Kick-off memo: vertical take-off survey drone

Survey and inspection contractors want an electric fixed-wing drone that takes off and lands vertically. Their sites have no runway, and their multirotors cover too little ground on one charge. We plan for 60 a year. It is a mid-priced product: cost counts, but a failed flight costs the customer more.

What they need:

- It carries 5 kg of payload, held securely at 3 g and changed in the field with hand tools. The first payload is a mapping camera that looks straight down: 100 x 74 mm, 128 mm high, 0.43 kg, with four M4 threads on 70 x 50 mm.
- A second camera, for daylight and heat, pans without limit and tilts from level to straight down.
- It flies for 90 minutes at 22 m/s with the mapping camera, and its controls hold up to 33 m/s.
- It weighs 26 kg ready to fly with the mapping camera. Static lift is at least 1.4 times the weight with full payload.
- Span is at most 4.5 m, length 2.6 m and height 0.8 m. It comes apart for a van, with no piece over 2.3 m.
- It takes a level touchdown at 2 m/s with full payload and flies again.
- The supply is 44.4 V nominal, to suit the customers' charging sets.
- With one battery or one control supply dead, it can still land.
- It is armed by hand from outside the rotors' reach, and can be cut off by radio.
- It works from -20 to 40 °C, in dry weather.

We build it in our own light-fabrication shop. We have no moulds or ovens for structural laminate shells, and 60 sets a year won't pay for injection tools.

**Design reasoning**

**Sizing for the mass I expect**

The brief allows 26 kg. I can't hold that: my tally is 31.6 kg with the mapping camera, and 36.2 kg with 5 kg in its place. I size everything for 36.2 kg, or 355 N. The payload at 3 g pulls 147 N. A touchdown at 2 m/s brings ½ x 36.2 x 2² = 72 J.

**A wing for distance, fixed rotors for landing**

A multirotor is simplest. But even at 31.6 kg, four loss-free 28-inch rotors draw 2.8 kW, and my four packs (4 x 22.2 V x 30 Ah = 2,664 Wh) last under an hour. So it needs a wing: 4.0 m span and about 1.33 m², at a lift coefficient of 0.90 at 22 m/s and full weight.

Tilting the lift rotors would save the cruise motors. But a 9.2-inch pitch at 5,200 rpm advances only 20 m/s, less than the cruise speed. The lift rotors therefore stay fixed, and 18 x 10 inch pushers do the cruising; at 7,000 rpm their pitch advances 30 m/s. One pusher behind the pod would be lighter, but its failure ends the cruise. I put one at the end of each boom, 1,290 mm apart. The inverted V-tail joins the booms.

**Lift drives and their load path**

Each rotor hovers at 355 / (4 x cos 5°) = 89 N and reaches 141 N. The motor gives 5.1 N m at that peak, so the hover takes 5.1 x 89 / 141 = 3.2 N m, against 3.6 rated. There is no reducer; two 15 x 28 x 7 ball bearings carry the shaft.

The rotors lean 5° inboard. A newton of thrust gives 0.036 N m of drag torque for yaw; the lean adds sin 5° x about 0.6 m = 0.052 N m.

The motor hangs from a milled aluminium mount clamped to a 30 x 27 carbon tube. Its 4.5 mm platform sees 141 N x 42 mm on 162 mm³, or 37 MPa. The front rotor bends the tube with 141 N x 561 mm = 79 N m at the first saddle, about 97 MPa beside the dowel hole. The hole's very edge sees several times that, depending on how the tube's fibres lie, so the boom must be proof-loaded. Four M5 bolts hold each boom to 7075 hardpoints on the wing's spars.

The main spar, a 34.9 mm carbon tube, plugs into a 38 x 35 sleeve across the pod. At 3 g, with all the weight taken in the pod, each half wing lifts 533 N at 0.83 m. That puts 401 N m on the sleeve between its supports: 266 MPa on 1,510 mm³. This needs a proof load.

**Shells without laminating moulds**

Pod and booms are ASA sheet, 1.4 and 1.0 mm, drawn into hollow moulds. These moulds suit 60 sets. They ask for a parting down the middle, 2° of draft and openings routed afterwards. Glass tape laps the seams inside.

Wing and tail skins need torsional stiffness that plain sheet lacks. A rolled 0.3 mm ASA face is lined with foam between carbon cloth at 45°, laid wet into the face, so no separate mould is needed. Ribs and bulkheads are laser-cut plywood. Fairings, control surfaces and odd-shaped blocks are printed PA12, which needs no tooling but wants openings for the powder. Highly loaded fittings are milled, turned or laser-cut aluminium.

**Joints that a crew can close in a field**

Bolted wing joints mean loose screws in grass. Instead, each wing panel slides on two pins or tubes until a sprung slider drops into a grooved 8 mm pin; a button underneath frees it. The first tube of each pair has 0.1 mm of play and the second 0.3 mm, so that they don't fight. The tail's apex still needs one M4 screw when the two sides meet.

Blind-mate connectors close with the root joint and the boom joint, and their inserts float 1 mm. Every speed controller has its own pair of leads, 10 AWG for lift and 12 AWG for cruise. The boom's leads run over its tube.

**Control surfaces and camera**

At 33 m/s an aileron needs 0.38 N m and a ruddervator 0.23 N m. Arm and horn are both 20 mm long, so the servo sees the same torque; it is rated at 0.6 N m. The tail leaves about 19 mm between its skins at the servo's shaft and less behind it, too little for a standard 20 mm case, so all four are 15 mm wing servos.

Two direct-drive gimbal motors, rated at 0.06 N m, turn the camera. Its 110 g core, even 20 mm off balance, needs 0.022 N m. A slip ring frees the pan. Stops 5° past each end of the tilt keep its lead from being wound up.

**Legs that are springs**

Per volume, a spring stores energy in proportion to yield²/E: about 9.6 N/mm² for 42CrMo4 at 1,400 MPa, and 3.6 for 7075. Aluminium legs would be 2.7 times as bulky. I use 6 mm steel, cut, bent and drilled soft, then hardened. With the rotors still carrying two thirds of the weight, I estimate 233 N m in the front bow: 883 MPa on 264 mm³.

**Two strings of batteries**

Two packs in series give 44.4 V, and two such strings work in parallel, each with a 200 A fuse. Two converter boards, one per string, are fed ahead of the main fuses, so the controls outlive a drive fault. Either board can supply the flight controller, but each feeds only its own side's servos.

**Building and servicing**

Bulkheads are threaded on the longerons, with the deck and the floor between them, and the spar sleeves follow. The pod halves close over this frame. The trays, the mapping camera and the turret's pan drive go in through the hatches, and the camera ball goes on from below; then the legs follow. The packs go in before the wings, to weigh the pod down on its legs. Propellers come last.

A payload sits on its own adapter plate, held by four M4 screws from below. The power tray slides out through the battery bay, and the avionics tray lifts out through the rear hatch.

**Check against the brief**

- Payload at 3 g: to be tested. Straight down, 147 N squeezes six 5 N/mm dampers by 4.9 mm of their 14, but sideways and upward pulls hang on the dampers' buttoned necks. If a neck pulls out, four M4 screws catch the payload. They stand on the rails in flanged sleeves, which leave the plate 2 mm of play sideways and 3 mm upward for the dampers.
- Payload change and mapping camera: met, with the adapter plate and a window in the hatch.
- Second camera: met, with endless pan and tilt from 20° up to 110° down, though the pod blocks a level view aft.
- Endurance: to be tested. At an assumed lift-to-drag ratio of 11 and 60% drive efficiency, cruise takes 1.03 kW. That is 2.6 hours before hover and reserve.
- Controls at 33 m/s: met on servo torque; flutter is to be tested.
- Mass: missed, at 31.6 kg against 26. The packs alone weigh 4 x 2.55 = 10.2 kg. Is 31.6 kg acceptable, or should I price bought-in laminated shells together with smaller packs, once endurance is measured? Shells alone can't win back 5.6 kg: all of mine, with the wing and tail skins, weigh about 4 kg.
- Static lift: met for seconds at a time, 4 x 141 x cos 5° = 562 N, or 1.58 times full weight. The four motors then draw 4 x 77 = 308 A through two 200 A fuses.
- Size: met, at 4.0 m span, 2.3 m length and 0.72 m height. The longest piece, a boom with its motor, is 2.03 m.
- Touchdown: to be tested. An upright pusher blade stands 128 mm off the ground with the legs unloaded, and I estimate that only about 20 mm is left in a hard landing. If a drop test leaves too little, the legs must grow; the height limit allows 80 mm. The tail leg's stress at its screw holes has still to be worked out.
- 44.4 V: met.
- One dead battery: to be tested, with a landing on one string. The other string must carry an estimated 153 A in a full-weight hover. A 150 A fuse would leave nothing for gusts; the 200 A fuses carry 1.3 times the hover. The battery monitors are rated for 200 A, and the packs are bought for 200 A for a minute. The plugs run 2% over their lasting 150 A, which their maker must allow for that minute. The 8 AWG leads take 48 W a metre on 29 J/K of copper, so a minute's landing without cooling warms them by about 130 K, as hot copper resists more. From 40 °C that makes 170 °C, so their silicone insulation must be bought for 200 °C. If the dead string's main fuse blows too, its converter board stops, and the landing must be tried in that state.
- One dead control supply: to be tested, since that side's aileron and ruddervator stop. How the other pair and the lift rotors bring it home must be worked out first.
- Arming: missed; radio cut: met. The switch is in the nose, reached from ahead through a gap of about 590 mm between the rotor discs; the hand stays about 230 mm from the nearer disc, so the crew must come in from straight ahead. Before release the switch must face ahead in the tip of the nose, so that a long rod can press it from well in front of the discs. The model doesn't have this yet: the opening across the pod's seam, and a seat that is bonded to both halves, have still to be worked out. Either control opens the contactor.
- Temperature: to be tested. The motor openings leave 4 mm fore and aft for the boom shell's shrinkage. The drive bays are open to the air, so it must stay out of rain.
- Cost: not costed; parts and hours must be priced before release.

design.py (build123d, millimetres) builds the pieces and their assembly, and ends with product, the parts list, where each made piece names the folder of its shop programs. Its other words: bodies: what moves as one, the first standing still; joins: how the copies of a body hold; joints: a tree, each at 0 in the pose drawn; stops: copies that meet at the end of a range; loops: pins that close a linkage; springs: their two ends; cables: drawn only; order: each copy with the way it comes from, and how far; show: about six seconds of the product at work; yearly: how many are made in a year; spec: the ratings, loads, sizes and flows of such a product; drives: what moves each axis; tools: tool points with their payload; balances: it walks, flies, swims or balances. Part 1 of 6:

FILE: design.py
import math
from functools import cache

from build123d import *


# ---------------------------------------------------------------- layout: +x to port, +y aft, z up from the floor
WING_Z = 407  # chord plane
BOOM_X, BOOM_Z = 645, 356  # boom axis
FRONT_Y, REAR_Y = -485, 712  # lift rotor axes
CANT = 5  # all four lean inboard about their boom's tube, so that a yaw command's side force adds to its drag torque
TAIL_SLOPE, APEX_R = 30, 130  # slope of the tail panels, and the bend between them
APEX_Z = BOOM_Z + BOOM_X * math.tan(math.radians(TAIL_SLOPE))
TAIL_REACH = BOOM_X / math.cos(math.radians(TAIL_SLOPE))  # along a tail panel, from the apex to the boom's axis
BALL = (0, -469, 193)  # centre of the camera ball
FAR = 3000

# ---------------------------------------------------------------- skins
SKIN, POD_SKIN, PRINT_WALL, SHOULDER_WALL, SURFACE_WALL = 1.0, 1.4, 1.2, 1.6, 0.8
FACE, FACE_BOND = 0.3, 0.1
LININGS = {"inner": (1.0, 93), "outer": (1.0, 60), "tail": (0.5, 45)}  # foam; g/m2 of either ply
WALLS = {"inner": 1.6, "outer": 1.6, "tail": 1.0}  # face and lining together
LINING_REACH = 0.96  # behind this share of the chord the two linings are bonded face to face, and close the torsion box
RIM = 0.09  # half of the bond line between two half shells
BOND = 0.15  # bond line between a skin and what is bonded to it
SEAM, HATCH_GAP = 0.4, 0.6  # gap at a transport joint or round a cover, and round a hatch
DRAFT = math.tan(math.radians(2))  # on both sides of the parting of pod and booms
TAPE_W, TAPE_T, TAPE_REACH = 20, 0.3, 9  # glass tape laps the seams of the half shells from inside; how far it lies behind a leading edge
# Lengths of tape between the openings: along the top (1) or the keel (-1), from y, to y
SEAM_TAPES = {"boom": [(1, -550, 18), (1, 302, 1226), (-1, -308, 53), (-1, 260, 662), (-1, 910, 1226)],
              "pod": [(1, -548, -402), (1, -46, 56), (1, 88, 231), (1, 263, 373), (-1, -412, -266), (-1, -182, -56)]}
PLY, WEB = 3, 2

# Pod and boom rows: y, half width, top, widest line, keel, fullness above and below (2 is an ellipse)
POD = [(-671, 2, 324, 322, 320, 2, 2), (-666, 17, 336, 322, 312, 2.1, 2.3), (-652, 33, 351, 322, 303, 2.2, 2.7),
       (-629, 50, 366, 323, 292, 2.3, 3), (-560, 80, 395, 331, 261, 2.4, 3.4), (-450, 105, 421, 347, 224, 2.4, 3.5),
       (-300, 120, 443, 368, 192, 2.4, 3.5), (-120, 124, 455, 386, 182, 2.4, 3.5), (90, 124, 457, 389, 180, 2.4, 3.5),
       (295, 120, 448, 382, 184, 2.4, 3.5), (460, 114, 429, 370, 200, 2.4, 3.5), (585, 101, 402, 358, 227, 2.4, 3.3),
       (660, 77, 378, 349, 259, 2.3, 3), (695, 45, 362, 344, 294, 2.2, 2.5), (706, 19, 350, 341, 321, 2.1, 2.2),
       (708, 2, 342, 340, 338, 2, 2)]
POD_LEAN = (0.06, 0.14)  # how the flanks lean in above and below the chine
BOOM = [(-574, 2, 327, 325, 323, 2, 2), (-571, 10, 336, 325, 319, 2, 2.4), (-560, 23, 349, 326, 316, 2.1, 3.2),
        (-530, 42, 369, 328, 313, 2.2, 5), (-485, 52, 381, 332, 312, 2.4, 6), (-448, 45, 385, 338, 312, 2.8, 6),
        (-425, 34, 386, 344, 312, 3.2, 5), (-395, 27, 387, 349, 312, 3.8, 4.5), (-320, 26, 389, 351, 312, 4, 4.5),
        (-250, 26, 391, 356, 321, 4, 4), (-175, 26, 392, 361, 331, 4, 4), (-115, 26, 392, 358, 326, 4.2, 4.2),
        (-50, 26, 392, 356, 321, 4.5, 4.5), (480, 26, 392, 356, 321, 4.5, 4.5), (590, 26, 392, 356, 319, 4.5, 4.5),
        (645, 29, 392, 352, 314, 4.5, 5), (678, 44, 392, 348, 312, 4.5, 6), (712, 52, 392, 346, 312, 4.5, 6),
        (746, 44, 392, 348, 312, 4.5, 6), (782, 29, 391, 352, 313, 4.5, 5), (830, 26, 390, 353, 314, 4.5, 4.5),
        (920, 26, 389, 354, 317, 4.2, 4.2), (1040, 27, 388, 360, 333, 3.6, 3.4), (1140, 30, 388, 357, 325, 3, 2.8),
        (1240, 33, 389, 356, 320, 2.3, 2.3), (1320, 33, 390, 356, 322, 2, 2), (1405, 33, 390, 356, 322, 2, 2)]

# Wing stations: x, leading edge, chord
ROOT, BREAK, TIP = (270, -28, 410), (1000, 0, 337), (1830, 58, 219)
SHOULDER_SPLIT, INLET_X, INLET_D = 134, 180, 8  # bonded joint of a shoulder; cooling inlet in its leading edge
WING_THICK, WING_CAMBER = 0.12, 0.03  # NACA 3412
EDGE = 0.8  # half thickness added at a trailing edge
# Shoulder and tip rows: x, leading edge y and z, trailing edge y and z (z from the chord plane), thickness
SHOULDER = [(50, -170, -34, 470, -16, 82), (85, -158, -29, 452, -11, 77), (112, -128, -21, 428, -6, 68), (130, -92, -13, 410, -3, 61),
            (152, -64, -6, 399, -1, 56), (185, -43, -2, 391, 0, 52), (225, -32, 0, 386, 0, 50)]
WINGTIP = [(1870, 63, 0, 275, 0, 25), (1910, 82, 1, 275, 2, 22), (1945, 118, 7, 279, 8, 17),
           (1970, 175, 17, 286, 18, 11), (1988, 240, 28, 294, 30, 5), (2000, 290, 37, 301, 38, 1)]
# Tail stations along a panel from the apex: distance, leading edge, chord
TAIL_TOP, TAIL_ROOT = (113, 1213, 169), (682, 1128, 254)
TAIL_THICK = 0.11  # NACA 0011

# ---------------------------------------------------------------- wing structure (z from the chord plane)
SPAR, SPAR_D, SPAR_BORE, SLEEVE_D = (105, 10), 35, 32, 38
REAR_SPAR, REAR_SPAR_D, REAR_SPAR_X = (255, 7), 16, (30, 700)  # it finds its sleeve after the main spar has
REAR_SLEEVE_D = 22  # thick, for it holds the wing and its boom in pitch
JOINER_D, JOINER_X, JOINER_BUSH = 25, (740, 1295), 30
# The tubes, pins and bushes of each transport joint are bonded on one master gauge, so that panels interchange.
SLIDE, EASY, TUBE_LEAD = 0.1, 0.3, 0.5  # clearance of a tube that plugs in, and of the second pin of the same joint; chamfer on their ends
SEAT = 0.2  # a bonded seat in plywood or a printed piece is this much wider
FLUSH = (SEAM + PLY) / 2  # from a transport joint to the middle of its rib
BOLT_X, BOLT_Y, HARDPOINT_T, HARDPOINT_Z = 19.5, (76, 236), 8, -15
# The third rib is bonded flat on a hardpoint, and hands the boom's torque, 85 N m at most, to the skins.
INNER_RIBS = [ROOT[0] + FLUSH, 440, BOOM_X - BOLT_X - (HARDPOINT_T + SEAT + PLY) / 2, BOOM_X + 30, 830, BREAK[0] - FLUSH]
LEAD_WAYS, LEAD_WAY_Z = ((134, 195), (203, 223)), (0, 15)  # windows for the leads between the spars
PLUG_SEAT_T, PLUG_SEAT_Y, PLUG_SEAT_HOLES = 5, (82, 268), [(18, (136, 12)), (14, (235, 10))]
PLUG_SEAT_X = INNER_RIBS[0] + (PLY + PLUG_SEAT_T) / 2
OUTER_RIBS = [BREAK[0] + FLUSH, 1068, 1285, 1520, 1680]
OUTER_WEBS, LAP_Z = (84, 126), 8  # y of the spar webs, and the height at which they lap into the ribs
SPAR_CAP, SPAR_CAP_X = 3, (1004, 1822)  # square carbon rods along both edges of the spar webs
JOINER_BLOCK_L = 24
RIB_RIM, RIB_REACH = 6, 0.93  # wood left round a window, and the share of the chord that a rib fills
SPIGOT = 7  # how far a printed end reaches into the skins
HARNESS = (186, 11)  # y and z of the power harness
SIGNAL = (160, 8)  # of the outer wing's leads
INCIDENCE, INCIDENCE_D, INCIDENCE_BUSH = (225, 8), 10, 14
LOCKS = [(ROOT[0] - SEAM / 2 - PLY, 58, 3), (BREAK[0] - SEAM / 2 - PLY, 58, 6)]  # where each lock lies on its rib
LOCK_PIN_D, LOCK_GROOVE_D, LOCK_CATCH, LOCK_TRAVEL, LOCK_PLATE = 8, 5.5, 1.1, 1.8, 3
LOCK_SPRING = dict(wire=0.4, outer=3, active_coils=9, free_length=8.5, fitted_length=7)
LOCK_FLOOR, LOCK_TOP, LOCK_BUTTON = -9.4, 6, -21  # lower and upper edge of the slider and the end of its button, from the pin
LOCK_W, BUTTON_W, LOCK_HOUSING_T = 16, 6, 6
HARDPOINT_Y, HARDPOINT_TAP = (69, 267), 14
PYLON_PLUG_Y = 166
JOINER_BUSH_L, FLANGE_D, FLANGE_T = 22, 18, 2
LAMP_X, LAMP_Y, LENS_W = 1866, 80, 34

# ---------------------------------------------------------------- control surfaces and their servos
AILERON_HINGE, TAIL_HINGE_Y = 0.8, 1337
SHROUD = 5  # the skins end this far ahead of a hinge
HINGE_ROD_D, HINGE_HOLE, HINGE_WEB = 3, 3.1, 12  # rod, its hole in a bracket, and from its axis to the web that carries it
SURFACES = {"outer": dict(ends=(1072, 1828), split=1450, horn=1400, brackets=(1092, 1470, 1806), travel=20),
            "tail": dict(ends=(114.5, 680.5), split=430, horn=402, brackets=(135, 450, 660), travel=25)}
SERVO_Y, SERVO_Z, ARM = -60, -1.5, 20  # servo shaft from the hinge; length of servo arm and horn
SERVO_L, SERVO_W, SERVO_UP, SERVO_DOWN, SERVO_AX, SERVO_HOLES = 36, 15, 8, 22, 8, 43
SERVO_X, HORN_T, HORN_HOLE = 14, 2.5, 2.05  # underside of the servo's ears from the linkage
BAY_X, BAY_Y, BAY_Z, COVER_T = (-16, 45), (-79, -21), -9.2, 2.2
BAY_SCREWS = [(x, y) for x in (BAY_X[0] + 4, BAY_X[1] - 4) for y in (BAY_Y[0] + 4, BAY_Y[1] - 4)]
FRAME_RIB = 2.5  # on either side of a servo's frame
PILOT = 2.2  # hole for a 2.9 tapping screw

# ---------------------------------------------------------------- tail structure
TAIL_SPAR_Y, TAIL_SPAR_D, TAIL_SPAR_X = 1243, 12, (85, 735)
TAIL_RIBS = (245, 550)
TAIL_DOWEL_Y, TAIL_DOWEL_X = 1180, 686
TAIL_PLUG_Y, TAIL_PLUG_X = 1266, 712
TAIL_SCREW_X, DOWEL_D, DOWEL_L = 750, 6, 40
PIN_D, PIN_L, PIN_HOLE, PIN_SEAT = 10, 50, 15, 9  # joiner pin; its screw holes from its middle; screw heads from its axis
PIN_COLLAR, PIN_CROSS_HOLE = 2, 4.2  # of the pin in a tail's root
TAIL_SCREW_L, TAIL_INSERT_Z = 20, -15  # the screw's head seats on its insert, and its shank goes through the pin
APEX_PIN = (1262, APEX_R * (1 - 1 / math.cos(math.radians(TAIL_SLOPE))) - 1)  # y, and z from APEX_Z

# ---------------------------------------------------------------- booms
TUBE_D, TUBE_Y = 30, (-449, 1228)
MOUNT_Z, MOUNT_T, COLLAR_Y = 336, 4.5, (42, 74)  # motor mount: its seat, its platform, its clamp behind the motor
COLLAR_W, COLLAR_SLIT, COLLAR_SCREWS = 48, 0.6, [(x, y) for x in (-19.5, 19.5) for y in (-8, 8)]  # screws from the clamp's middle
PHASE_D, LEAD_CLAMP, LEAD_SCREW_X, LEAD_TAP = 4.5, (31, 8, 6.5), 12, 6.5  # a clamp holds a lift motor's leads up, clear of its bell
KEY_D, KEY_L, KEY_HOLE = 3, 8, 3.1  # dowels in one row along the tube's top set and clock what is bonded on it
SADDLE_BOLT_D, SADDLE_TAP = 5.3, 7
SADDLE_T, SADDLE_W, SADDLE_Z = 10, 47, (329, 344, WING_Z + HARDPOINT_Z)  # foot, bolt seat, top
FORMERS = {"front": (-290,), "middle": (-10, 470), "rear": (1000,)}
CABLE_WAY, MOTOR_HOLE = (24, 375, 386), (101, 98)  # over the tube: width, from z, to z; opening for a lift motor, across and along
LIFT_ESC_Y, PUSHER_ESC = (-362, 856), (1311, 364)
ESC_W, ESC_L, ESC_H, ESC_HOLE_Y, CRADLE_R = 32, 70, 15, 39.5, 17.5
# The three drive bays under a boom: y and half width of the opening's front and rear end, and y and z of the speed controller
DRIVE_BAYS = {**{name: ((motor + 30, 30), (y + 50, 19), (y, BOOM_Z - CRADLE_R)) for name, motor, y in zip(("front", "rear"), (FRONT_Y, REAR_Y), LIFT_ESC_Y)},
        "pusher": ((1262, 19), (1358, 19), PUSHER_ESC)}
BAY_COVER_TOP = 325  # a lift drive's cover ends here, short of a feather edge in the boom's flank
DRIVE_SEAT = ESC_H + 3  # from a controller's back to the heads of the screws that hold it with its cover
FIREWALL_Y, FIREWALL_T, FIREWALL_R, FIREWALL_SCREW_R = 1367, 3, 31.3, 28.2
AIR_NOTCH, AIR_ANGLES = 20, (45, 135, 240, 300)  # in the firewall's rim, for the cruise motor's cooling air
AIR_INLET = [(1280, 8, 321), (1338, 28, 336)]  # its flush inlet under the boom: y, width and z of the ramp's start and of the throat
PYLON_Y, PYLON_Z, BELLY_Y, BELLY_Z = (20, 300), 380, (55, 258), 341
VENT_Y, VENT_Z = (815, 899), (332, 364)
# Outrunners: bell, height to the propeller, bell's end, stator, stack, teeth, bearing (bore, outside, width), circle of the base screws
LIFT = dict(d=90, h=40, end=32, stator=81, stack=20, teeth=24, bearing=(15, 28, 7), circle=50)
PUSHER = dict(d=50, h=62, end=54, stator=42, stack=40, teeth=12, bearing=(8, 16, 5), circle=30)
PROP_PILOT, PROP_CIRCLE, LIFT_HUB, PUSHER_HUB, CLAMP_T = 10, 23, 10, 12, 3
# Blades: radius, chord, angle, thickness, sweep of the leading edge
LIFT_BLADE = [(12, 24, 5, 7, 12), (40, 29, 20, 7, 13), (70, 54, 23, 7, 22), (105, 68, 20, 6.5, 27), (160, 64, 14, 5.5, 25), (230, 52, 10, 4, 20),
              (300, 38, 8, 3, 14), (340, 27, 7, 2, 8), (355, 12, 7, 1, -1)]
PUSHER_BLADE = [(10, 20, 15, 8, 10), (35, 23, 35, 7, 11), (70, 35, 31, 5.5, 15), (110, 37, 21, 4.5, 16), (160, 30, 15, 3, 13), (205, 20, 12, 2, 8), (228, 9, 11, 1, 2)]
PUSHER_ANGLES = (48, 42)

# ---------------------------------------------------------------- pod
HATCHES = {"front": dict(tongue=(-386, 84), latch=(-97, 100)), "rear": dict(tongue=(603, 66), latch=(425, 88))}  # ends: y, half width
LATCH_W, LATCH_L, LATCH_BOLT_Z, LATCH_TRAVEL = 26, 44, -10, 8
POP_PAD, POP_X = (12, 6, 10), 20  # a squeezed foam pad lifts a hatch by 5 when its latch is drawn
BELLY_HATCHES, BELLY_LIP = {"payload": (62, (-45, 115)), "service": (68, (146, 412))}, 7  # half width and y; ledge of their frames
FRAME_LAP, FRAME_FLANGE = 8, 15  # a hatch's frame under the skin, and the height of its flange
AERIALS, SMA_D = (72, 247), 6.3  # SMA jack, 1/4-36 UNS
CAP_Y, CAP_R = -600, 43
CAP_SCREW_X = 37
SCOOP_Y, SCOOP_Z = (-406, -390), (376, 404)
OUTLET_W, OUTLET_Y = 24, (625, 655)  # the cooling air leaves under the pod's tail
DOOR_Y, DOOR_Z, LID_Y, LID_Z = (-62, 118), (225, 348), (-25, 98), (250, 305)
DOOR_SCREWS = [(y, z) for y in (DOOR_Y[0] + 9, DOOR_Y[1] - 9) for z in (DOOR_Z[0] + 9, DOOR_Z[1] - 9)]
LID_SCREWS = [(y, sum(LID_Z) / 2) for y in (LID_Y[0] + 6, LID_Y[1] - 6)]
PITOT_Y, PITOT_Z, PITOT_D, PITOT_SLOT = (-660, -566), 274, 6, (-605, -568)
# Bulkheads: y and windows (half width, from z, to z, corner radius)
DECK_Z, DECK_W, POWER_DECK_Z = 350, 65, 314  # the trays' underside and half width; top of the deck over the service hatch
BULKHEADS = [(-380, [(66, 262, 402, 28)]),
             (-102, [(78, 245, 314, 20), (72, DECK_Z, 404, 2)]),
             (135, [(84, 208, POWER_DECK_Z, 36), (68, DECK_Z, 402, 2)]),
             (275, [(78, 100, POWER_DECK_Z, 12), (100, 100, 217, 2), (68, DECK_Z, 402, 2)]),
             (430, [(76, 255, POWER_DECK_Z, 28), (68, DECK_Z, 392, 2)]),
             (597, [(55, 295, 335, 18), (44, DECK_Z, 368, 2)])]
TRAY_EAR, TRAY_SCREW_X, TRAY_SCREW_Y = 70.5, 9, 8  # half width; screws from their block's middle and from their bulkhead
TRAY_GROOVES, GROOVE_DEPTH = [(-60, -13.5), (-4.5, 4.5), (13.5, 60)], 2.5  # the screw heads under a tray slide through these
LONGERON, LONGERON_D = (94, 345), 10
CHEEK_T, CHEEK_Z, CHEEK_LAP = 2.5, 386, 418
HANGER_Y, HANGER_W, HANGER_Z = (-88, 146), 14, 329  # a cheek's legs, and their bolts through the rail
FLOOR_Z, FLOOR_W, SHELF_Z, SHELF_Y, TAB = 226, 72, 275, -556, 60
RAIL_X, RAIL_Z, RAIL, RAIL_T = 80, 320, 20, 2
CHEEK_X = RAIL_X - RAIL_T - CHEEK_T / 2
CAMERA_Y, PAYLOAD_DAMPERS = 35, [(x, y) for x in (-69, 69) for y in (-45, 35, 115)]
WINDOW_HOLE, WINDOW_GLASS, BEZEL_Z, BEZEL_H = 90, 80, 179.8, 7
WINDOW_BEAD = 0.5  # neutral silicone round the glass
CAMERA_SCREWS = [(x, y) for x in (-35, 35) for y in (-25, 25)]
ADAPTER, ADAPTER_SCREWS = (108, 124), [(x, y) for x in (-44, 44) for y in (-52, 52)]  # each payload has its own adapter plate
# Hollow damping balls, rated for what they carry: flight controller 30 Hz, turret 26 Hz, payload 12 to 35 Hz, all far under the rotors' 128 Hz
DAMPER_D, DAMPER_H, PAYLOAD_DAMPER, DAMPER_NECK, PLATE_T = 14, 10, (15, 14), 7, 2
# Screws in flanged sleeves stand on the rails, and catch the payload plate if a damper's neck pulls out
PAYLOAD_CATCHES, CATCH_D, CATCH_FLANGE, CATCH_PLAY = [(x, y) for x in (-67, 67) for y in (-5, 75)], 7, (13, 1.5), (2, 3)  # play sideways and upward
CATCH_H = PAYLOAD_DAMPER[1] + PLATE_T + CATCH_PLAY[1]  # from the rail to the flange
PACK, PACK_Y, PAD_T, STRAP_Y, STRAP_W, STRAP_T = (64, 205, 90), -234, 2, (-55, 55), 25, 1.5
FENCE_L, FENCE_H, FENCE_TAB = 140, 30, 24  # beside the packs
NUT_PLATE_T = 6
STOP_T, STOP_W, STOP_H, STOP_FOOT, STOP_SCREW = 2.5, 60, 115, 26, (22, 16)  # screw from the middle and from the pack
FC_Y, FC_DAMPERS = 488, [(x, y) for x in (-33, 33) for y in (-38, 38)]
BOARD, BOARD_R, BOARD_Y, STANDOFF = (120, 84, 1.6), 3, (265, 355), 8
BOARD_PLUGS = {"battery": (-53, 0), "controller": (39, -37), "hold": (53, -30), "wing": (53, -22), "12 V A": (53, 4), "12 V B": (53, 14), "12 V C": (53, 24)}  # first pins
BOARD_HOLES = [(x * (BOARD[0] / 2 - 4), y * (BOARD[1] / 2 - 4)) for x in (-1, 1) for y in (-1, 1)]
# Bought boxes: width, length, height, pitch of their two M3 holes; and where they stand
BOXES = {"contactor": (60, 64, 30, 48), "fuse": (30, 64, 22, 48), "block": (50, 30, 22, 18), "radio": (60, 90, 20, 70), "receiver": (22, 40, 12, 28),
         "controller": (44, 82, 28, 60), "airspeed": (24, 30, 12, 18), "driver": (44, 30, 12, 18), "satellite": (50, 50, 14, 30),
         "socket": (26, 58, 22, 12), "monitor": (30, 40, 16, 24), "control fuse": (16, 44, 14, 28), "fuse block": (50, 66, 22, 48)}
STRING_X, STRING_FUSE_Y, MONITOR_Y, CONTROL_FUSE = 44, -64, -8, (18, -30)  # each string of packs has its own fuse, monitor and control fuse
ON_POWER_TRAY = [("block", 0, -82, 0), ("contactor", 0, 56, 0),
                 *((kind, side * x, y, 0) for kind, x, y in (("fuse", STRING_X, STRING_FUSE_Y), ("monitor", STRING_X, MONITOR_Y), ("control fuse", *CONTROL_FUSE))
                   for side in (1, -1))]  # x, y and how it is turned
PACK_SOCKET = (38, 424)  # x and z behind the second bulkhead: the plugs stand out of it over the packs, with 25 between them
PACK_SOCKETS = [("socket", side * PACK_SOCKET[0], PACK_SOCKET[1], 90) for side in (1, -1)]
ON_AVIONICS_TRAY = [("receiver", 38, 560, 90), ("satellite", -33, 560, 0)]
ON_BULKHEAD, FUSE_BLOCK_X = [("driver", 81, 312, 90), ("airspeed", -81, 312, 90)], 41
FUSE_INLETS, FUSE_OUTLETS = [(-5, -12), (-5, 12)], [(14, y) for y in range(-25, 26, 10)]  # studs of a fuse block, plus and minus by turns
PACK_PLUG, PACK_PLUG_Y, PACK_GRIP = (20, 11, 12), (-19, 19), 36  # the two pockets of a battery socket; length of a plug's grip

# ---------------------------------------------------------------- legs
# Each narrows through its bend to the knee, and on to its tip, so that its whole length takes up a touchdown.
LEG_R, LEG_HOLE = 48, 5.4  # inner radius of their bends
BOW_T, BOW_ANGLE, BOW_W, BOW_KNEE_W, BOW_TIP_W = 6, 47, 44, 35, 10
GEAR_Y, GEAR_Z, GEAR_FLAT, GEAR_SWEEP = -224, 184, 44, 20  # middle and top of the bow, half of its flat, forward sweep of its tips
# The bow rocks on two narrow rubber pads. Its screws stand on the pads' middle lines, in ears beside the strip, so that nothing prises at them
GEAR_PIVOT, GEAR_PAD, GEAR_FLOOR = 35, (12, 72, 3), 11  # x of a pad; its sizes; the block's wall between pad and nut plate
GEAR_HOLES = [(0, side * (GEAR_PAD[1] - GEAR_PAD[0]) / 2) for side in (-1, 1)]
GEAR_SCREWS = [(x, y) for x in (-GEAR_PIVOT, GEAR_PIVOT) for _, y in GEAR_HOLES]
GEAR_BLOCK_L, BEAM_T = GEAR_PAD[1] + 4, 6
TAIL_LEG_T, TAIL_LEG_ANGLE, TAIL_LEG_W, TAIL_LEG_KNEE_W, TAIL_LEG_TIP_W = 6, 36, 43, 39, 8
KEEL_Y, KEEL_Z, KEEL_FLAT, KEEL_FLOOR = 468, 196, 27, 13
KEEL_W, KEEL_WALL, KEEL_CREST = 46, 3.5, 104  # the trough is deepest over the pad's rear edge
KEEL_RIB_Y, KEEL_RIB_Z, KEEL_RAMP = (19, 31), 40, (45, 22)  # a solid rib across the trough backs that edge; y and z of its ramp's foot
KEEL_SCREWS = [(x, y) for x in (-12, 12) for y in (-17, 11)]
BEACON_Y, BEACON_Z = 545, 213
# A 16 mm panel switch lies in the starboard side of the nose, where it is reached from ahead, between the rotors' discs
SWITCH_Y, SWITCH_Z, SWITCH_D, SWITCH_L, SWITCH_HOLE, SWITCH_SUNK = -575, 315, 16, 24, 26, 2
FOOT_Z, FOOT_L, FOOT_SOCKET = 6, 45, 20  # the legs' tips above the floor; length of a foot, and of the leg in it
FOOT_WALLS = (4, 2.75)  # of its socket, beside the leg and over it

# ---------------------------------------------------------------- camera turret (from the ball's centre)
TURRET_R, BALL_R, BALL_W, BALL_SPLIT, BALL_WALL = 52.5, 50, 29, -16, 3
WINDOW_Z, WINDOW_D, WINDOW_Y = 17, 24, -41
GIMBAL_D, GIMBAL_H, GIMBAL_CIRCLE, GIMBAL_BORE = 40, 16, 26, 13
YOKE_T, YOKE_W, YOKE_R, YOKE_SCREWS = 2.5, 36, 3, [(-10.5, 30), (10.5, 30)]
YOKE_X = BALL_W + GIMBAL_H
YOKE_Z = SHELF_Z + PLY + DAMPER_H - GIMBAL_H - BALL[2]
GIMBAL_DAMPERS = [(x, y) for x in (-42, 42) for y in (-36, 36)]
STUB_D, STUB_BORE, STUB_CIRCLE = 10, 6, 20
# Just past either end of the tilt, a lug on the ball meets a screw in the yoke, so that the camera's lead cannot be wound up
TILT_RANGE, TILT_OVERRUN = (-20, 110), 5
TILT_STOP_CIRCLE, TILT_STOP_ANGLE, TILT_STOP_D = 40, 60, 2.5  # where the screw stands, and its thread
TILT_LUG_D, TILT_LUG_GAP = 8, 1  # a lug, and its gap to the yoke
BALL_SCREWS, CORE_SCREWS, CORE_BACK = [(-19, 28), (19, -28)], (-12, 12), 26


# ================================================================ modelling aids
def span(middle, size):
    return middle - size / 2, middle + size / 2


def block(x, y, z, mode=Mode.ADD):
    """A box between the given limits."""
    with Locations((sum(x) / 2, sum(y) / 2, sum(z) / 2)):
        Box(abs(x[1] - x[0]), abs(y[1] - y[0]), abs(z[1] - z[0]), mode=mode)


def region(x=(-FAR, FAR), y=(-FAR, FAR), z=(-FAR, FAR)):
    """All that lies between the given limits."""
    low, high = zip(*map(sorted, (x, y, z)))
    return Solid.make_box(*(b - a for a, b in zip(low, high)), Plane(low))


def rod(d, start, end, mode=Mode.ADD):
    """A cylinder from one point to another."""
    start, end = Vector(start), Vector(end)
    with Locations(Plane((start + end) / 2, z_dir=end - start)):
        Cylinder(d / 2, (end - start).length, mode=mode)


def bore(d, start, end, lead=0.0):
    """A hole from one point to another, with a lead-in chamfer at its start."""
    rod(d, start, end, Mode.SUBTRACT)
    if lead:
        with Locations(Plane(start, z_dir=Vector(end) - Vector(start))):
            Cone(d / 2 + 2 * lead, d / 2 - lead, 3 * lead, mode=Mode.SUBTRACT)


def window(u, v, radius=0.0, mode=Mode.ADD):
    """In a sketch: a rectangle between the given limits."""
    with Locations((sum(u) / 2, sum(v) / 2)):
        sizes = abs(u[1] - u[0]), abs(v[1] - v[0])
        RectangleRounded(*sizes, radius, mode=mode) if radius else Rectangle(*sizes, mode=mode)


def hole(d, *places):
    """In a sketch: round holes."""
    with Locations(*places):
        Circle(d / 2, mode=Mode.SUBTRACT)


def ring(circle, count=4, start=45):
    return [(circle / 2 * math.cos(a := math.radians(start + 360 * k / count)), circle / 2 * math.sin(a)) for k in range(count)]


def turned(*profile):
    """A piece turned about z from its half section (radius, z)."""
    with BuildPart() as piece:
        with BuildSketch(Plane.XZ):
            Polygon(*profile, align=None)
        revolve(axis=Axis.Z)
    return piece.part


def opposite(piece):
    """The piece of the other hand."""
    return mirror(piece, Plane.YZ, mode=Mode.PRIVATE)


def facing(origin, z_dir, x_dir=None):
    return Plane(origin, x_dir=x_dir, z_dir=z_dir).location


def point(place, at=(0, 0, 0)):
    """Where a point of a placed piece lies."""
    return (place * Pos(*at)).position


def way(place, along=(0, 0, 1)):
    return point(place, along) - point(place)


def across(place, flat="x"):
    """The same place on the starboard side, for a piece that is symmetric about its plane square to the axis flat."""
    def mirrored(v, turn=False):
        return Vector(-v.X, v.Y, v.Z) * (-1 if turn else 1)
    return facing(mirrored(point(place)), mirrored(way(place), flat == "z"), mirrored(way(place, (1, 0, 0)), flat == "x"))


def curve(points):
    return Edge.make_spline(points, parameters=list(range(len(points))))


def solve(function, value, low, high):
    """Where a steadily rising or falling function takes the value."""
    rising = function(high) > function(low)
    for _ in range(30):
        middle = (low + high) / 2
        low, high = (middle, high) if (function(middle) < value) == rising else (low, middle)
    return middle


# ================================================================ shapes that several pieces are cut from
def faired(rows):
    """Gives the row at any share of the way from the first row to the last, on a smooth curve that never overshoots them."""
    steps = [math.hypot(b[0] - a[0], max(abs(v - u) for u, v in zip(a[1:5], b[1:5]))) for a, b in zip(rows, rows[1:])]
    rates = [[(v - u) / h for u, v in zip(a, b)] for a, b, h in zip(rows, rows[1:], steps)]
    slopes = [rates[0], *([2 * p * q / (p + q) if p * q > 0 else 0 for p, q in zip(a, b)] for a, b in zip(rates, rates[1:])), rates[-1]]

    @cache
    def row(share):
        run, k = share * sum(steps), 0
        while k < len(steps) - 1 and run > steps[k]:
            run, k = run - steps[k], k + 1
        t, h = run / steps[k], steps[k]
        return [(1 + 2 * t) * (1 - t) ** 2 * a + t * (1 - t) ** 2 * h * p + t * t * (3 - 2 * t) * b + t * t * (t - 1) * h * q
                for a, b, p, q in zip(rows[k], rows[k + 1], slopes[k], slopes[k + 1])]
    return row


HULLS = {"pod": (70, faired(POD), POD_LEAN), "boom": (130, faired(BOOM), (0, 0))}  # sections, rows, lean


@cache
def hull_point(name, share, turn, side):
    """A point on the port half of the pod or boom, and its outward normal; turn runs from the flank to the top (side 1) or the keel (-1)."""
    _, row, lean = HULLS[name]

    def at(along, angle):
        y, half, top, mid, keel, *full = row(along)
        n, c, s = full[side < 0], math.cos(angle), math.sin(angle)
        r = (abs(c) ** n + abs(s) ** n) ** (-1 / n)
        high = abs((top if side > 0 else keel) - mid) - DRAFT * half * r * c
        return Vector(half * r * c * (1 - lean[side < 0] * r * s), y, mid + side * high * r * s)
    aft, around = at(share + 1e-3, turn) - at(share - 1e-3, turn), at(share, turn + 0.01) - at(share, turn - 0.01)
    return at(share, turn), aft.cross(around).normalized() * side


@cache
def share_at(name, y):
    return solve(lambda share: HULLS[name][1](share)[0], y, 0, 1)


def hull_section(name, share, inset, flat=False, count=10):
    """The port half of a section, as its upper and lower points, moved inward by inset: square to the skin, or within their plane if flat."""
    upper, lower = [[hull_point(name, share, math.pi / 2 * k / count, side) for k in range(count + 1)] for side in (1, -1)]
    upper[0] = lower[0] = (upper[0][0], (upper[0][1] + lower[0][1]).normalized())
    for quarter in (upper, lower):
        quarter[-1] = (quarter[-1][0], Vector(0, quarter[-1][1].Y, quarter[-1][1].Z).normalized())
    if flat:
        return [[p - Vector(n.X, 0, n.Z) * (inset / (n.X ** 2 + n.Z ** 2)) for p, n in quarter] for quarter in (upper, lower)]
    return [[p - n * inset for p, n in quarter] for quarter in (upper, lower)]


def hull_wire(upper, lower):
    across = lambda points: [Vector(-p.X, p.Y, p.Z) for p in points]
    return Wire([curve(upper), curve(across(upper[::-1])), curve(across(lower)), curve(lower[::-1])])


@cache
def hull(name, inset=0.0, past=0.0):
    """The pod or boom as a solid, or the room inside a wall of inset; its aft end runs on by past."""
    count = HULLS[name][0]
    sections = [hull_section(name, k / count, inset) for k in range(count + 1)]
    for k, more in ((0, 0), (-1, past)):
        y = sections[k][0][0].Y + more
        sections[k] = [[Vector(p.X, y, p.Z) for p in quarter] for quarter in sections[k]]
    return Solid.make_loft([hull_wire(*section) for section in sections])


def frame_outline(name, y, skin):
    """The outline (x, z) of a plywood frame that is bonded into the pod or boom at y."""
    fore, aft = [hull_section(name, share_at(name, end), skin + BOND, flat=True) for end in span(y, PLY)]
    inner = lambda a, b, mid: min(a, b, key=lambda p: math.hypot(p.X, p.Z - mid))
    quarters = [[inner(a, b, fore[0][0].Z) for a, b in zip(*pair)] for pair in zip(fore, aft)]
    return Face(hull_wire(*[[Vector(p.X, p.Z) for p in quarter] for quarter in quarters]))


def crown(y, side=1):
    """A place on the pod's top or keel, its z along the outward normal."""
    at, normal = hull_point("pod", share_at("pod", y), math.pi / 2, side)
    return facing((0, at.Y, at.Z), (0, normal.Y, normal.Z), (1, 0, 0))


def skin_point(name, x, y, side):
    """A point on the top (side 1) or belly (-1) of the port half of the pod or boom, and its outward normal."""
    share = share_at(name, y)
    return hull_point(name, share, solve(lambda turn: hull_point(name, share, turn, side)[0].X, x, 0, math.pi / 2), side)


def tape_relief(name, y, skin):
    """In a frame's sketch: flats at top and keel, over which the seam's tape passes."""
    for side, start, end in SEAM_TAPES[name]:
        if start < y < end:
            edge = min(side * skin_point(name, TAPE_W / 2, face, side)[0].Z for face in span(y, PLY)) - skin - TAPE_T - 3 * BOND
            window((-FAR, FAR), (side * edge, side * FAR), mode=Mode.SUBTRACT)


def flank(y, z):
    """A place on the pod's port flank under the chine, its z along the outward normal."""
    share = share_at("pod", y)
    return facing(*hull_point("pod", share, solve(lambda turn: hull_point("pod", share, turn, -1)[0].Z, z, 0, math.pi / 2), -1))


def naca(t, thick, camber):
    """Camber line and half thickness of a four-digit section at t of its chord."""
    half = 5 * thick * (0.2969 * math.sqrt(t) - 0.126 * t - 0.3516 * t ** 2 + 0.2843 * t ** 3 - 0.1015 * t ** 4) + EDGE * t
    return camber * ((0.8 * t - t * t) / 0.16 if t < 0.4 else (0.2 + 0.8 * t - t * t) / 0.36), half


def aerofoil(chord, thick, camber, inset=0.0, reach=1.0, count=14):
    """Points (aft, up) of a section, from reach of its chord over the nose and back, moved inward by inset."""
    def at(s):
        rise, half = naca(s * s, thick, camber)
        return Vector(chord * s * s, rise + math.copysign(half, s))
    points = []
    for k in range(count, -count - 1, -1):
        s = math.sqrt(reach - inset / chord) * (0.4 * k / count + 0.6 * (k / count) * abs(k / count) ** 0.5)
        along = (at(s + 1e-4) - at(s - 1e-4)).normalized()
        points.append(at(s) + Vector(along.Y, -along.X) * inset)
    return points


def foil_wire(points):
    return Wire([curve(points), Edge.make_line(points[-1], points[0])])


PANELS = {"inner": (ROOT, BREAK, WING_THICK, WING_CAMBER), "outer": (BREAK, TIP, WING_THICK, WING_CAMBER), "tail": (TAIL_TOP, TAIL_ROOT, TAIL_THICK, 0)}


def station(name, x):
    """Leading edge, chord, thickness and camber of a straight panel at x."""
    a, b, thick, camber = PANELS[name]
    _, nose, chord = [u + (v - u) * (x - a[0]) / (b[0] - a[0]) for u, v in zip(a, b)]
    return nose, chord, thick * chord, camber * chord


def panel_section(name, x, inset=0.0, reach=1.0):
    nose, *sizes = station(name, x)
    return [Vector(x, nose + p.X, p.Y) for p in aerofoil(*sizes, inset, reach)]


def panel_between(name, start, end, inset=0.0, reach=1.0):
    """A straight wing or tail panel as a solid, or the room inside a wall of inset, as far aft as reach of the chord."""
    return Solid.make_loft([foil_wire(panel_section(name, x, inset, reach)) for x in (start, end)], True)


def depth_at(name, x, y):
    """Middle and half depth of a panel at a place."""
    nose, chord, *sizes = station(name, x)
    return naca((y - nose) / chord, *sizes)


def room_at(name, x, y):
    """Floor and roof of the room that a panel's skins and their bond line leave at a place."""
    line = curve(panel_section(name, x, WALLS[name] + BOND, RIB_REACH))
    return [line.position_at(solve(lambda u: line.position_at(u).Y, y, *half)).Z for half in ((0.53, 1), (0, 0.47))]


def fairing(rows, inset=0.0, reach=1.0, share=1.0, count=12):
    """A shoulder or tip as a solid, or the room inside it, lofted through that share of its rows."""
    wires = []
    for x, nose_y, nose_z, tail_y, tail_z, thick in map(faired(rows), [share * k / count for k in range(count + 1)]):
        chord = tail_y - nose_y
        wires.append(foil_wire([Vector(x, nose_y + p.X, nose_z + p.Y + (tail_z - nose_z) * p.X / chord)
                                for p in aerofoil(chord, thick, thick * WING_CAMBER / WING_THICK, inset, reach)]))
    return Solid.make_loft(wires)


def fairing_row(name, x):
    nose, chord, thick, _ = station(name, x)
    return x, nose, 0, nose + chord, 0, thick


def hinge_point(name, x):
    nose, chord, *_ = station(name, x)
    y = nose + AILERON_HINGE * chord if name == "outer" else TAIL_HINGE_Y
    return Vector(x, y, depth_at(name, x, y)[0])


def hinge(name, x=None):
    """A place on the hinge of an aileron or ruddervator (at its horn, if no x is given), with x along the hinge and y aft."""
    at = hinge_point(name, x or SURFACES[name]["horn"])
    along = (hinge_point(name, at.X + 100) - at).normalized()
    return facing(at, along.cross(Vector(0, 0, 1).cross(along)), along)


def opening(plane, u, v, radius):
    """The outline of a rounded window on a plane; it is cut along the plane's normal."""
    with BuildSketch(plane) as outline:
        window(u, v, radius)
    return outline.sketch.face()


def cornered_opening(plane, corners, radius):
    """The outline of an opening with these corners, which run anticlockwise on the plane."""
    with BuildSketch(plane) as outline:
        Polygon(*corners, align=None)
        fillet(outline.vertices(), radius)
    return outline.sketch.face()


def tapered_opening(plane, ends, radius):
    """The outline of an opening that is symmetric about the plane's y axis, from y and half width of both its ends."""
    (front, a), (rear, b) = sorted(ends)
    return cornered_opening(plane, [(-a, front), (a, front), (b, rear), (-b, rear)], radius)


def round_opening(plane, d, at):
    with BuildSketch(plane) as outline:
        with Locations(at):
            Circle(d / 2)
    return outline.sketch.face()


def prism(outline, grow=0.0):
    """All that lies beyond an opening's outline, wider by grow on each side."""
    wire = outline.outer_wire().offset_2d(grow) if grow else outline.outer_wire()
    return Solid.extrude(Face(wire), outline.normal_at() * 200)


def from_below(z):
    """A plane that looks down from z; its coordinates are -x and y."""
    return Plane((0, 0, z), (-1, 0, 0), (0, 0, -1))


def patch(name, cutter, outer, inner):
    """What lies within the cutter between two depths under the surface of the pod or boom."""
    return (hull(name, outer) & cutter) - hull(name, inner)


ACROSS = Plane.XZ  # sketches of frames: x and z
WING, BOOM_LINE, SLOPE = Pos(0, 0, WING_Z), Pos(BOOM_X, 0, 0), Rot(0, TAIL_SLOPE, 0)
APEX = Pos(0, 0, APEX_Z)
TAIL = APEX * SLOPE
TAIL_IN_BOOM = BOOM_LINE.inverse() * TAIL


# ================================================================ standard parts and bought units
def make_cap_screw(d, length):
    """ISO 4762."""
    head, key = {2: (3.8, 1.5), 2.5: (4.5, 2), 3: (5.5, 2.5), 4: (7, 3), 5: (8.5, 4)}[d]
    with BuildPart() as screw:
        add(turned((0, -length), (0.38 * d, -length), (d / 2, 0.12 * d - length), (d / 2, 0), (head / 2, 0), (head / 2, 0.9 * d), (head / 2 - 0.1 * d, d), (0, d)))
        with BuildSketch(Plane.XY.offset(d)):
            RegularPolygon(key / 2, 6, major_radius=False)
        extrude(amount=-0.55 * d, mode=Mode.SUBTRACT)
    return screw.part


def make_button_screw(d, length):
    """ISO 7380."""
    head, key = {2.5: (4.7, 1.5), 3: (5.7, 2), 4: (7.6, 2.5), 5: (9.5, 3)}[d]
    with BuildPart() as screw:
        add(turned((0, -length), (0.38 * d, -length), (d / 2, 0.12 * d - length), (d / 2, 0), (head / 2, 0), (head / 2, 0.08 * d),
                   (0.44 * head, 0.25 * d), (0.22 * head, 0.55 * d), (0, 0.55 * d)))
        with BuildSketch(Plane.XY.offset(0.55 * d)):
            RegularPolygon(key / 2, 6, major_radius=False)
        extrude(amount=-0.35 * d, mode=Mode.SUBTRACT)
    return screw.part


def make_tapping_screw(length):
    """Pan head, 2.9."""
    with BuildPart() as screw:
        add(turned((0, -length), (0.3, -length), (1.45, 2.3 - length), (1.45, 0), (2.75, 0), (2.75, 1.4), (1.8, 2.4), (0, 2.4)))
        with Locations((0, 0, 2.4)):
            Box(2.8, 0.6, 2.4, mode=Mode.SUBTRACT)
            Box(0.6, 2.8, 2.4, mode=Mode.SUBTRACT)
    return screw.part


def make_nut(d, flats, height, collar=0.0):
    """ISO 4035, or ISO 10511 with its nylon collar."""
    with BuildPart() as nut:
        with BuildSketch():
            RegularPolygon(flats / 2, 6, major_radius=False)
        extrude(amount=height)
        if collar:
            rod(0.92 * flats, (0, 0, height), (0, 0, height + collar))
        bore(d, (0, 0, 0), (0, 0, height + collar))
    return nut.part


def make_tube(d, inside, length):
    """Stock tube, or any plain sleeve, from z = 0."""
    return turned((inside / 2, 0), (d / 2, 0), (d / 2, length), (inside / 2, length))


def make_plug_tube(d, inside, length):
    """A tube that plugs into another, chamfered outside."""
    r = d / 2
    return turned((inside / 2, 0), (r - TUBE_LEAD, 0), (r, 3 * TUBE_LEAD), (r, length), (inside / 2, length))


def make_sleeve(d, inside, length):
    """It takes a tube at either end."""
    r = inside / 2
    return turned((r + TUBE_LEAD, 0), (d / 2, 0), (d / 2, length), (r + TUBE_LEAD, length), (r, length - 3 * TUBE_LEAD), (r, 3 * TUBE_LEAD))


def make_rod(d, length):
    return turned((0, 0), (d / 2, 0), (d / 2, length), (0, length))


def make_square_rod(size, length):
    with BuildPart() as bar:
        block(span(0, size), span(0, size), (0, length))
    return bar.part


def make_insert(d, length):
    return turned((d / 2, 0), (d / 2 + 0.5, 0), (d / 2 + 0.5, -length), (d / 2, -length))


def make_dowel(d, length):
    return turned((0, 0), (0.4 * d, 0), (d / 2, 0.1 * d), (d / 2, length - 0.1 * d), (0.4 * d, length), (0, length))


def make_threaded_rod(d, length):
    return turned((0, 0), (d / 2, 0), (d / 2, -length), (0, -length))


def make_standoff():
    return make_nut(3, 5.5, STANDOFF)


def make_damper(d=DAMPER_D, height=DAMPER_H, wall=PLY):
    """Its necks button into the wall of a rail or tray below, and into a plate above."""
    neck, r, top = DAMPER_NECK / 2, d / 2, height + PLATE_T
    return turned((1.5, -wall - 1.5), (4, -wall - 1.5), (r - 2.4, -wall), (neck, -wall), (neck, 0), (r - 1.5, 0), (r, 3), (r, height - 3), (r - 1.5, height),
                  (neck, height), (neck, top), (r - 2.4, top), (4, top + 1.5), (1.5, top + 1.5),
                  (1.5, height - 1.5), (r - 2.3, height - 1.5), (r - 1.4, height - 3.4), (r - 1.4, 3.4), (r - 2.3, 1.5), (1.5, 1.5))


def make_clinch_nut():
    """M4; it stands on the sheet."""
    return turned((2, -0.9), (2.7, -0.9), (2.7, 0), (3.95, 0), (3.95, 2), (2, 2))


# An outrunner stands on z = 0, with its propeller toward +z.
def bearing_seats(motor):
    return 2, motor["end"] - 7 - motor["bearing"][2]


def make_motor_base(motor):
    shaft, outside, width = motor["bearing"]
    low, high = bearing_seats(motor)
    with BuildPart() as base:
        with BuildSketch():
            Circle(motor["circle"] / 2 + 6)
            hole(0.36 * motor["circle"], *ring(motor["circle"] + 8, start=0))
            hole(4, *ring(motor["circle"]))
        extrude(amount=6)
        rod(outside + 4, (0, 0, 0), (0, 0, high + width))
        bore(outside, (0, 0, 0), (0, 0, low + width))
        bore(outside, (0, 0, high), (0, 0, high + width))
        bore(outside - 3, (0, 0, 0), (0, 0, high))
    return base.part


def make_motor_stator(motor):
    outside, r, teeth = motor["bearing"][1], motor["stator"] / 2, motor["teeth"]
    with BuildPart() as stator:
        with BuildSketch(Plane.XY.offset(8.5)):
            Circle(r)
            with PolarLocations(r, teeth):
                Rectangle(0.62 * r, 1.6, mode=Mode.SUBTRACT)  # slots between the coils
            if r > 30:
                hole(0.2 * r, *ring(1.06 * r, 8))
            hole(outside + 4, (0, 0))
        extrude(amount=motor["stack"])
    return stator.part


def make_motor_bearing(motor):
    inside, outside, width = motor["bearing"]
    a, b = inside / 2 + 0.02, outside / 2
    return turned((a, 0), (a + 1.3, 0), (a + 1.3, 0.4), (b - 1.3, 0.4), (b - 1.3, 0), (b, 0), (b, width), (b - 1.3, width), (b - 1.3, width - 0.4),
                  (a + 1.3, width - 0.4), (a + 1.3, width), (a, width))

def make_motor_bell(motor):
    r, air, end, shaft = motor["d"] / 2, motor["stator"] / 2 + 0.4, motor["end"], motor["bearing"][0]
    low, high = bearing_seats(motor)
    top = high + motor["bearing"][2] + 0.1
    with BuildPart() as bell:
        add(turned((0, low - 1.1), (shaft / 2 + 1.2, low - 1.1), (shaft / 2 + 1.2, low - 0.1), (shaft / 2, low - 0.1), (shaft / 2, top), (shaft / 2 + 1.2, top),
                   (shaft / 2 + 1.2, end - 2.5), (r - 1.6, end - 2.5), (r - 1.6, 7), (r, 7), (r, end - 1), (r - 1, end), (0.4 * r, end), (0.4 * r, motor["h"]), (0, motor["h"])))
        with BuildSketch(Plane.XY.offset(8.5)):  # magnets
            Circle(r - 1)
            hole(2 * air, (0, 0))
            with PolarLocations(air, motor["teeth"] * 7 // 6):
                Rectangle(2 * (r - 1.8 - air), 1.2, mode=Mode.SUBTRACT)
        extrude(amount=motor["stack"])
        for x, y in ring(1.32 * r, 6):
            bore(0.36 * r, (x, y, end - 3), (x, y, end))
        if motor is LIFT:
            rod(PROP_PILOT, (0, 0, motor["h"]), (0, 0, motor["h"] + 4))
            for x, y in ring(PROP_CIRCLE):
                bore(4, (x, y, motor["h"]), (x, y, motor["h"] - 9))
        else:
            rod(8, (0, 0, motor["h"]), (0, 0, motor["h"] + 26))
    return bell.part


def make_propeller(rows, hub_d, hub_h, holes, hand):
    """Two blades along y. It stands on z = 0 and pulls toward -z, turning about +z if hand is 1."""
    sections = []
    for radius, chord, angle, thick, sweep in map(faired(rows), [k / 14 for k in range(15)]):
        c, s = math.cos(math.radians(angle)), math.sin(math.radians(angle))
        flat = [(p.X - sweep, p.Y * thick / (thick + 1)) for p in aerofoil(chord, thick, 0.03 * chord, count=6)]
        sections.append(foil_wire([Vector(hand * (aft * c + up * s), radius, hub_h / 2 + aft * s - up * c) for aft, up in flat]))
    with BuildPart() as propeller:
        rod(hub_d, (0, 0, 0), (0, 0, hub_h))
        with PolarLocations(0, 2):
            add(Solid.make_loft(sections))
        for d, x, y in holes:
            bore(d, (x, y, -1), (x, y, hub_h + 1))
    return propeller.part


def make_lift_propeller(hand):
    return make_propeller(LIFT_BLADE, 36, LIFT_HUB, [(PROP_PILOT + 0.05, 0, 0), *((4.2, x, y) for x, y in ring(PROP_CIRCLE))], hand)


def make_pusher_propeller(hand):
    return make_propeller(PUSHER_BLADE, 30, PUSHER_HUB, [(8.05, 0, 0)], hand)


def make_speed_controller():
    """It hangs under z = 0, fins down."""
    with BuildPart() as controller:
        with BuildSketch(Plane.XY.offset(-ESC_H)):
            RectangleRounded(12, 2 * ESC_HOLE_Y + 9, 3)
            hole(3.2, (0, -ESC_HOLE_Y), (0, ESC_HOLE_Y))
        extrude(amount=2)
        with BuildSketch():
            RectangleRounded(ESC_W, ESC_L, 2)
        extrude(amount=-ESC_H)
        with BuildSketch(Plane.XY.offset(-ESC_H)):
            with GridLocations(5, 0, 6, 1):
                Rectangle(1.5, ESC_L - 6)
        extrude(amount=-3)
    return controller.part


# The servo's ears lie on z = 0, its shaft is z, and its longer end points to +y.
SERVO_MIDDLE = SERVO_L / 2 - SERVO_AX


def make_servo_case():
    with BuildPart() as case:
        with BuildSketch(Plane.XY.offset(-SERVO_DOWN)):
            window(span(0, SERVO_W), span(SERVO_MIDDLE, SERVO_L), 1)
        extrude(amount=SERVO_DOWN + SERVO_UP)
        with BuildSketch():
            window(span(0, SERVO_W), span(SERVO_MIDDLE, SERVO_HOLES + 6), 1.5)
            hole(3.2, *[(0, y) for y in span(SERVO_MIDDLE, SERVO_HOLES)])
        extrude(amount=2)
        rod(11, (0, 0, SERVO_UP), (0, 0, SERVO_UP + 1.5))
        bore(6, (0, 0, SERVO_UP + 1.5), (0, 0, SERVO_UP - 5))
    return case.part


def make_servo_output():
    """The 25-tooth spline with its arm, which points to +y."""
    with BuildPart() as output:
        rod(5.9, (0, 0, SERVO_UP - 4.9), (0, 0, SERVO_X))
        rod(9, (0, 0, SERVO_UP + 1.7), (0, 0, SERVO_X))
        with BuildSketch(Plane.XY.offset(SERVO_X)):
            Polygon((-4.4, 0), (4.4, 0), (3, ARM), (-3, ARM), align=None)
            Circle(4.5)
            with Locations((0, ARM)):
                Circle(3.1)
            hole(2.05, (0, ARM), (0, ARM - 5))
        extrude(amount=HORN_T / 2, both=True)
        rod(5.5, (0, 0, SERVO_X), (0, 0, SERVO_X + 3))  # the arm's screw
    return output.part


def make_clevis():
    """Its pin is z and its rod +y."""
    with BuildPart() as clevis:
        with BuildSketch():
            window((-3, 3), (-3.2, 10), 2)
        extrude(amount=3, both=True)
        rod(5.5, (0, 9, 0), (0, 16, 0))
        block((-4, 4), (-4, 7), span(0, HORN_T + 0.2), Mode.SUBTRACT)
        bore(3, (0, 16, 0), (0, 8, 0))
        bore(2.05, (0, 0, 3), (0, 0, 0))
        bore(2, (0, 0, 0), (0, 0, -3))
    return clevis.part


# Connectors mate at z = 0. A power connector's ears are screwed on from that side, so that it can be changed; its insert floats, and the chamfers lead it in.
POWER_L, POWER_NOSE, POWER_LEAD, PLUG_BACK = 60, (13, 55), 1.2, 14
POWER_EARS, POWER_PITCH = 80, 70
POWER_SCREWS = [(0, y) for y in span(0, POWER_PITCH)]
# Width, depth behind the joint, and both faces of the ears. The root's pair is wired from behind.
POWER = {"Power plug": dict(width=18, back=PLUG_BACK, ears=(-PLY, -1)), "Power socket": dict(width=18, back=PLUG_BACK, ears=(-5.5, -3.5)),
         "Pylon plug": dict(width=24, back=18, ears=(-4.5, -2.5)), "Pylon socket": dict(width=24, back=26, ears=(-4.5, -2.5))}
# The pylon's pair has right-angle contacts, so that no lead bends there: the plug's leave its ends along the boom, and the socket's its side along the wing
LIFT_LEAD_D, PUSHER_LEAD_D = 5, 4  # 10 and 12 AWG
PLUG_ENTRIES = {"lift": (LIFT_LEAD_D, 7, -11.5, (-1, 1)), "pusher": (PUSHER_LEAD_D, 2.3, -14.5, (1,)), "signal": (2.5, 10, -8, (-1, 1))}  # size, x, z, which ends
SOCKET_ENTRIES, SOCKET_ENTRY_Z = [7.5 * k for k in range(-3, 4)], -21
SIGNAL_BODY, SIGNAL_FLAT = 10, 4.3  # a signal connector's flange lies behind a rib, and the flat on its +x side clocks it


def make_power_connector(name):
    (width, back, ears), plug = POWER[name].values(), name.endswith("plug")
    with BuildPart() as connector:
        with BuildSketch():
            RectangleRounded(width, POWER_L, 3)
        extrude(amount=-back)
        with BuildSketch(Plane.XY.offset(ears[0])):
            RectangleRounded(width, POWER_EARS, 3)
            hole(3.2, *POWER_SCREWS)
        extrude(amount=ears[1] - ears[0])
        with BuildSketch():
            RectangleRounded(*(size - EASY * plug for size in POWER_NOSE), 2)
        extrude(amount=7.5 if plug else -8, mode=Mode.ADD if plug else Mode.SUBTRACT)
        top = connector.faces().sort_by(Axis.Z)[-1]
        chamfer((top.outer_wire() if plug else top.inner_wires()[0]).edges(), POWER_LEAD)
        if name == "Pylon plug":
            for d, x, z, ends in PLUG_ENTRIES.values():
                for u, end in ((u, end) for u in (-x, x) for end in ends):
                    bore(d + 0.2, (u, end * POWER_L / 2, z), (u, end * (POWER_L / 2 - 5), z))
        if name == "Pylon socket":
            for y in SOCKET_ENTRIES:
                bore(LIFT_LEAD_D + 0.2, (width / 2, y, SOCKET_ENTRY_Z), (width / 2 - 5, y, SOCKET_ENTRY_Z))
    return connector.part


def connector_seat(name, place, start):
    """In a printed piece: the collar, bosses and recess for a power connector; the collar begins at start under the joint's face."""
    width, back, (ear, _) = POWER[name].values()
    with BuildSketch(Plane(place).offset(-start)) as collar:
        RectangleRounded(width + 5, POWER_EARS + 6, 4)
    extrude(collar.sketch, amount=start + ear - 2)
    for x, y in POWER_SCREWS:
        rod(7, point(place, (x, y, ear)), point(place, (x, y, ear - 7.5)))
    for length, depth in ((POWER_EARS, ear), (POWER_L, -back)):
        with BuildSketch(Plane(place)) as room:
            RectangleRounded(width + SEAT, length + SEAT, 3)
        extrude(room.sketch, amount=depth, mode=Mode.SUBTRACT)
    for x, y in POWER_SCREWS:
        bore(PILOT, point(place, (x, y, 0)), point(place, (x, y, ear - 8.5)))


def make_signal_connector(plug):
    r = SIGNAL_BODY / 2
    nose = [(3.2, 0), (3.2, 5.5), (2.2, 6.5), (0, 6.5)] if plug else [(3.8, 0), (3.4, -0.8), (3.4, -7), (0, -7)]
    with BuildPart() as connector:
        add(turned((0, -PLUG_BACK), (r, -PLUG_BACK), (r, 0), *nose))
        block((SIGNAL_FLAT, r), span(0, 2 * r), (-PLUG_BACK, 0), Mode.SUBTRACT)
        add(Pos(0, 0, -PLY - 2) * make_tube(SIGNAL_BODY + 4, 8, 2))
    return connector.part


def keyed_way(place):
    """The room for a signal connector's body, and for its lead behind it."""
    r = (SIGNAL_BODY + SEAT) / 2
    return place * (Solid.make_cylinder(r, 30, Plane.XY.offset(-29)) & region(x=(-FAR, SIGNAL_FLAT + SEAT / 2)))


def make_lamp():
    return turned((0, -10), (4, -10), (4, 0), (5, 0), (5, 1), (3.5, 1), (3.2, 4), (1.8, 6), (0, 6.5))
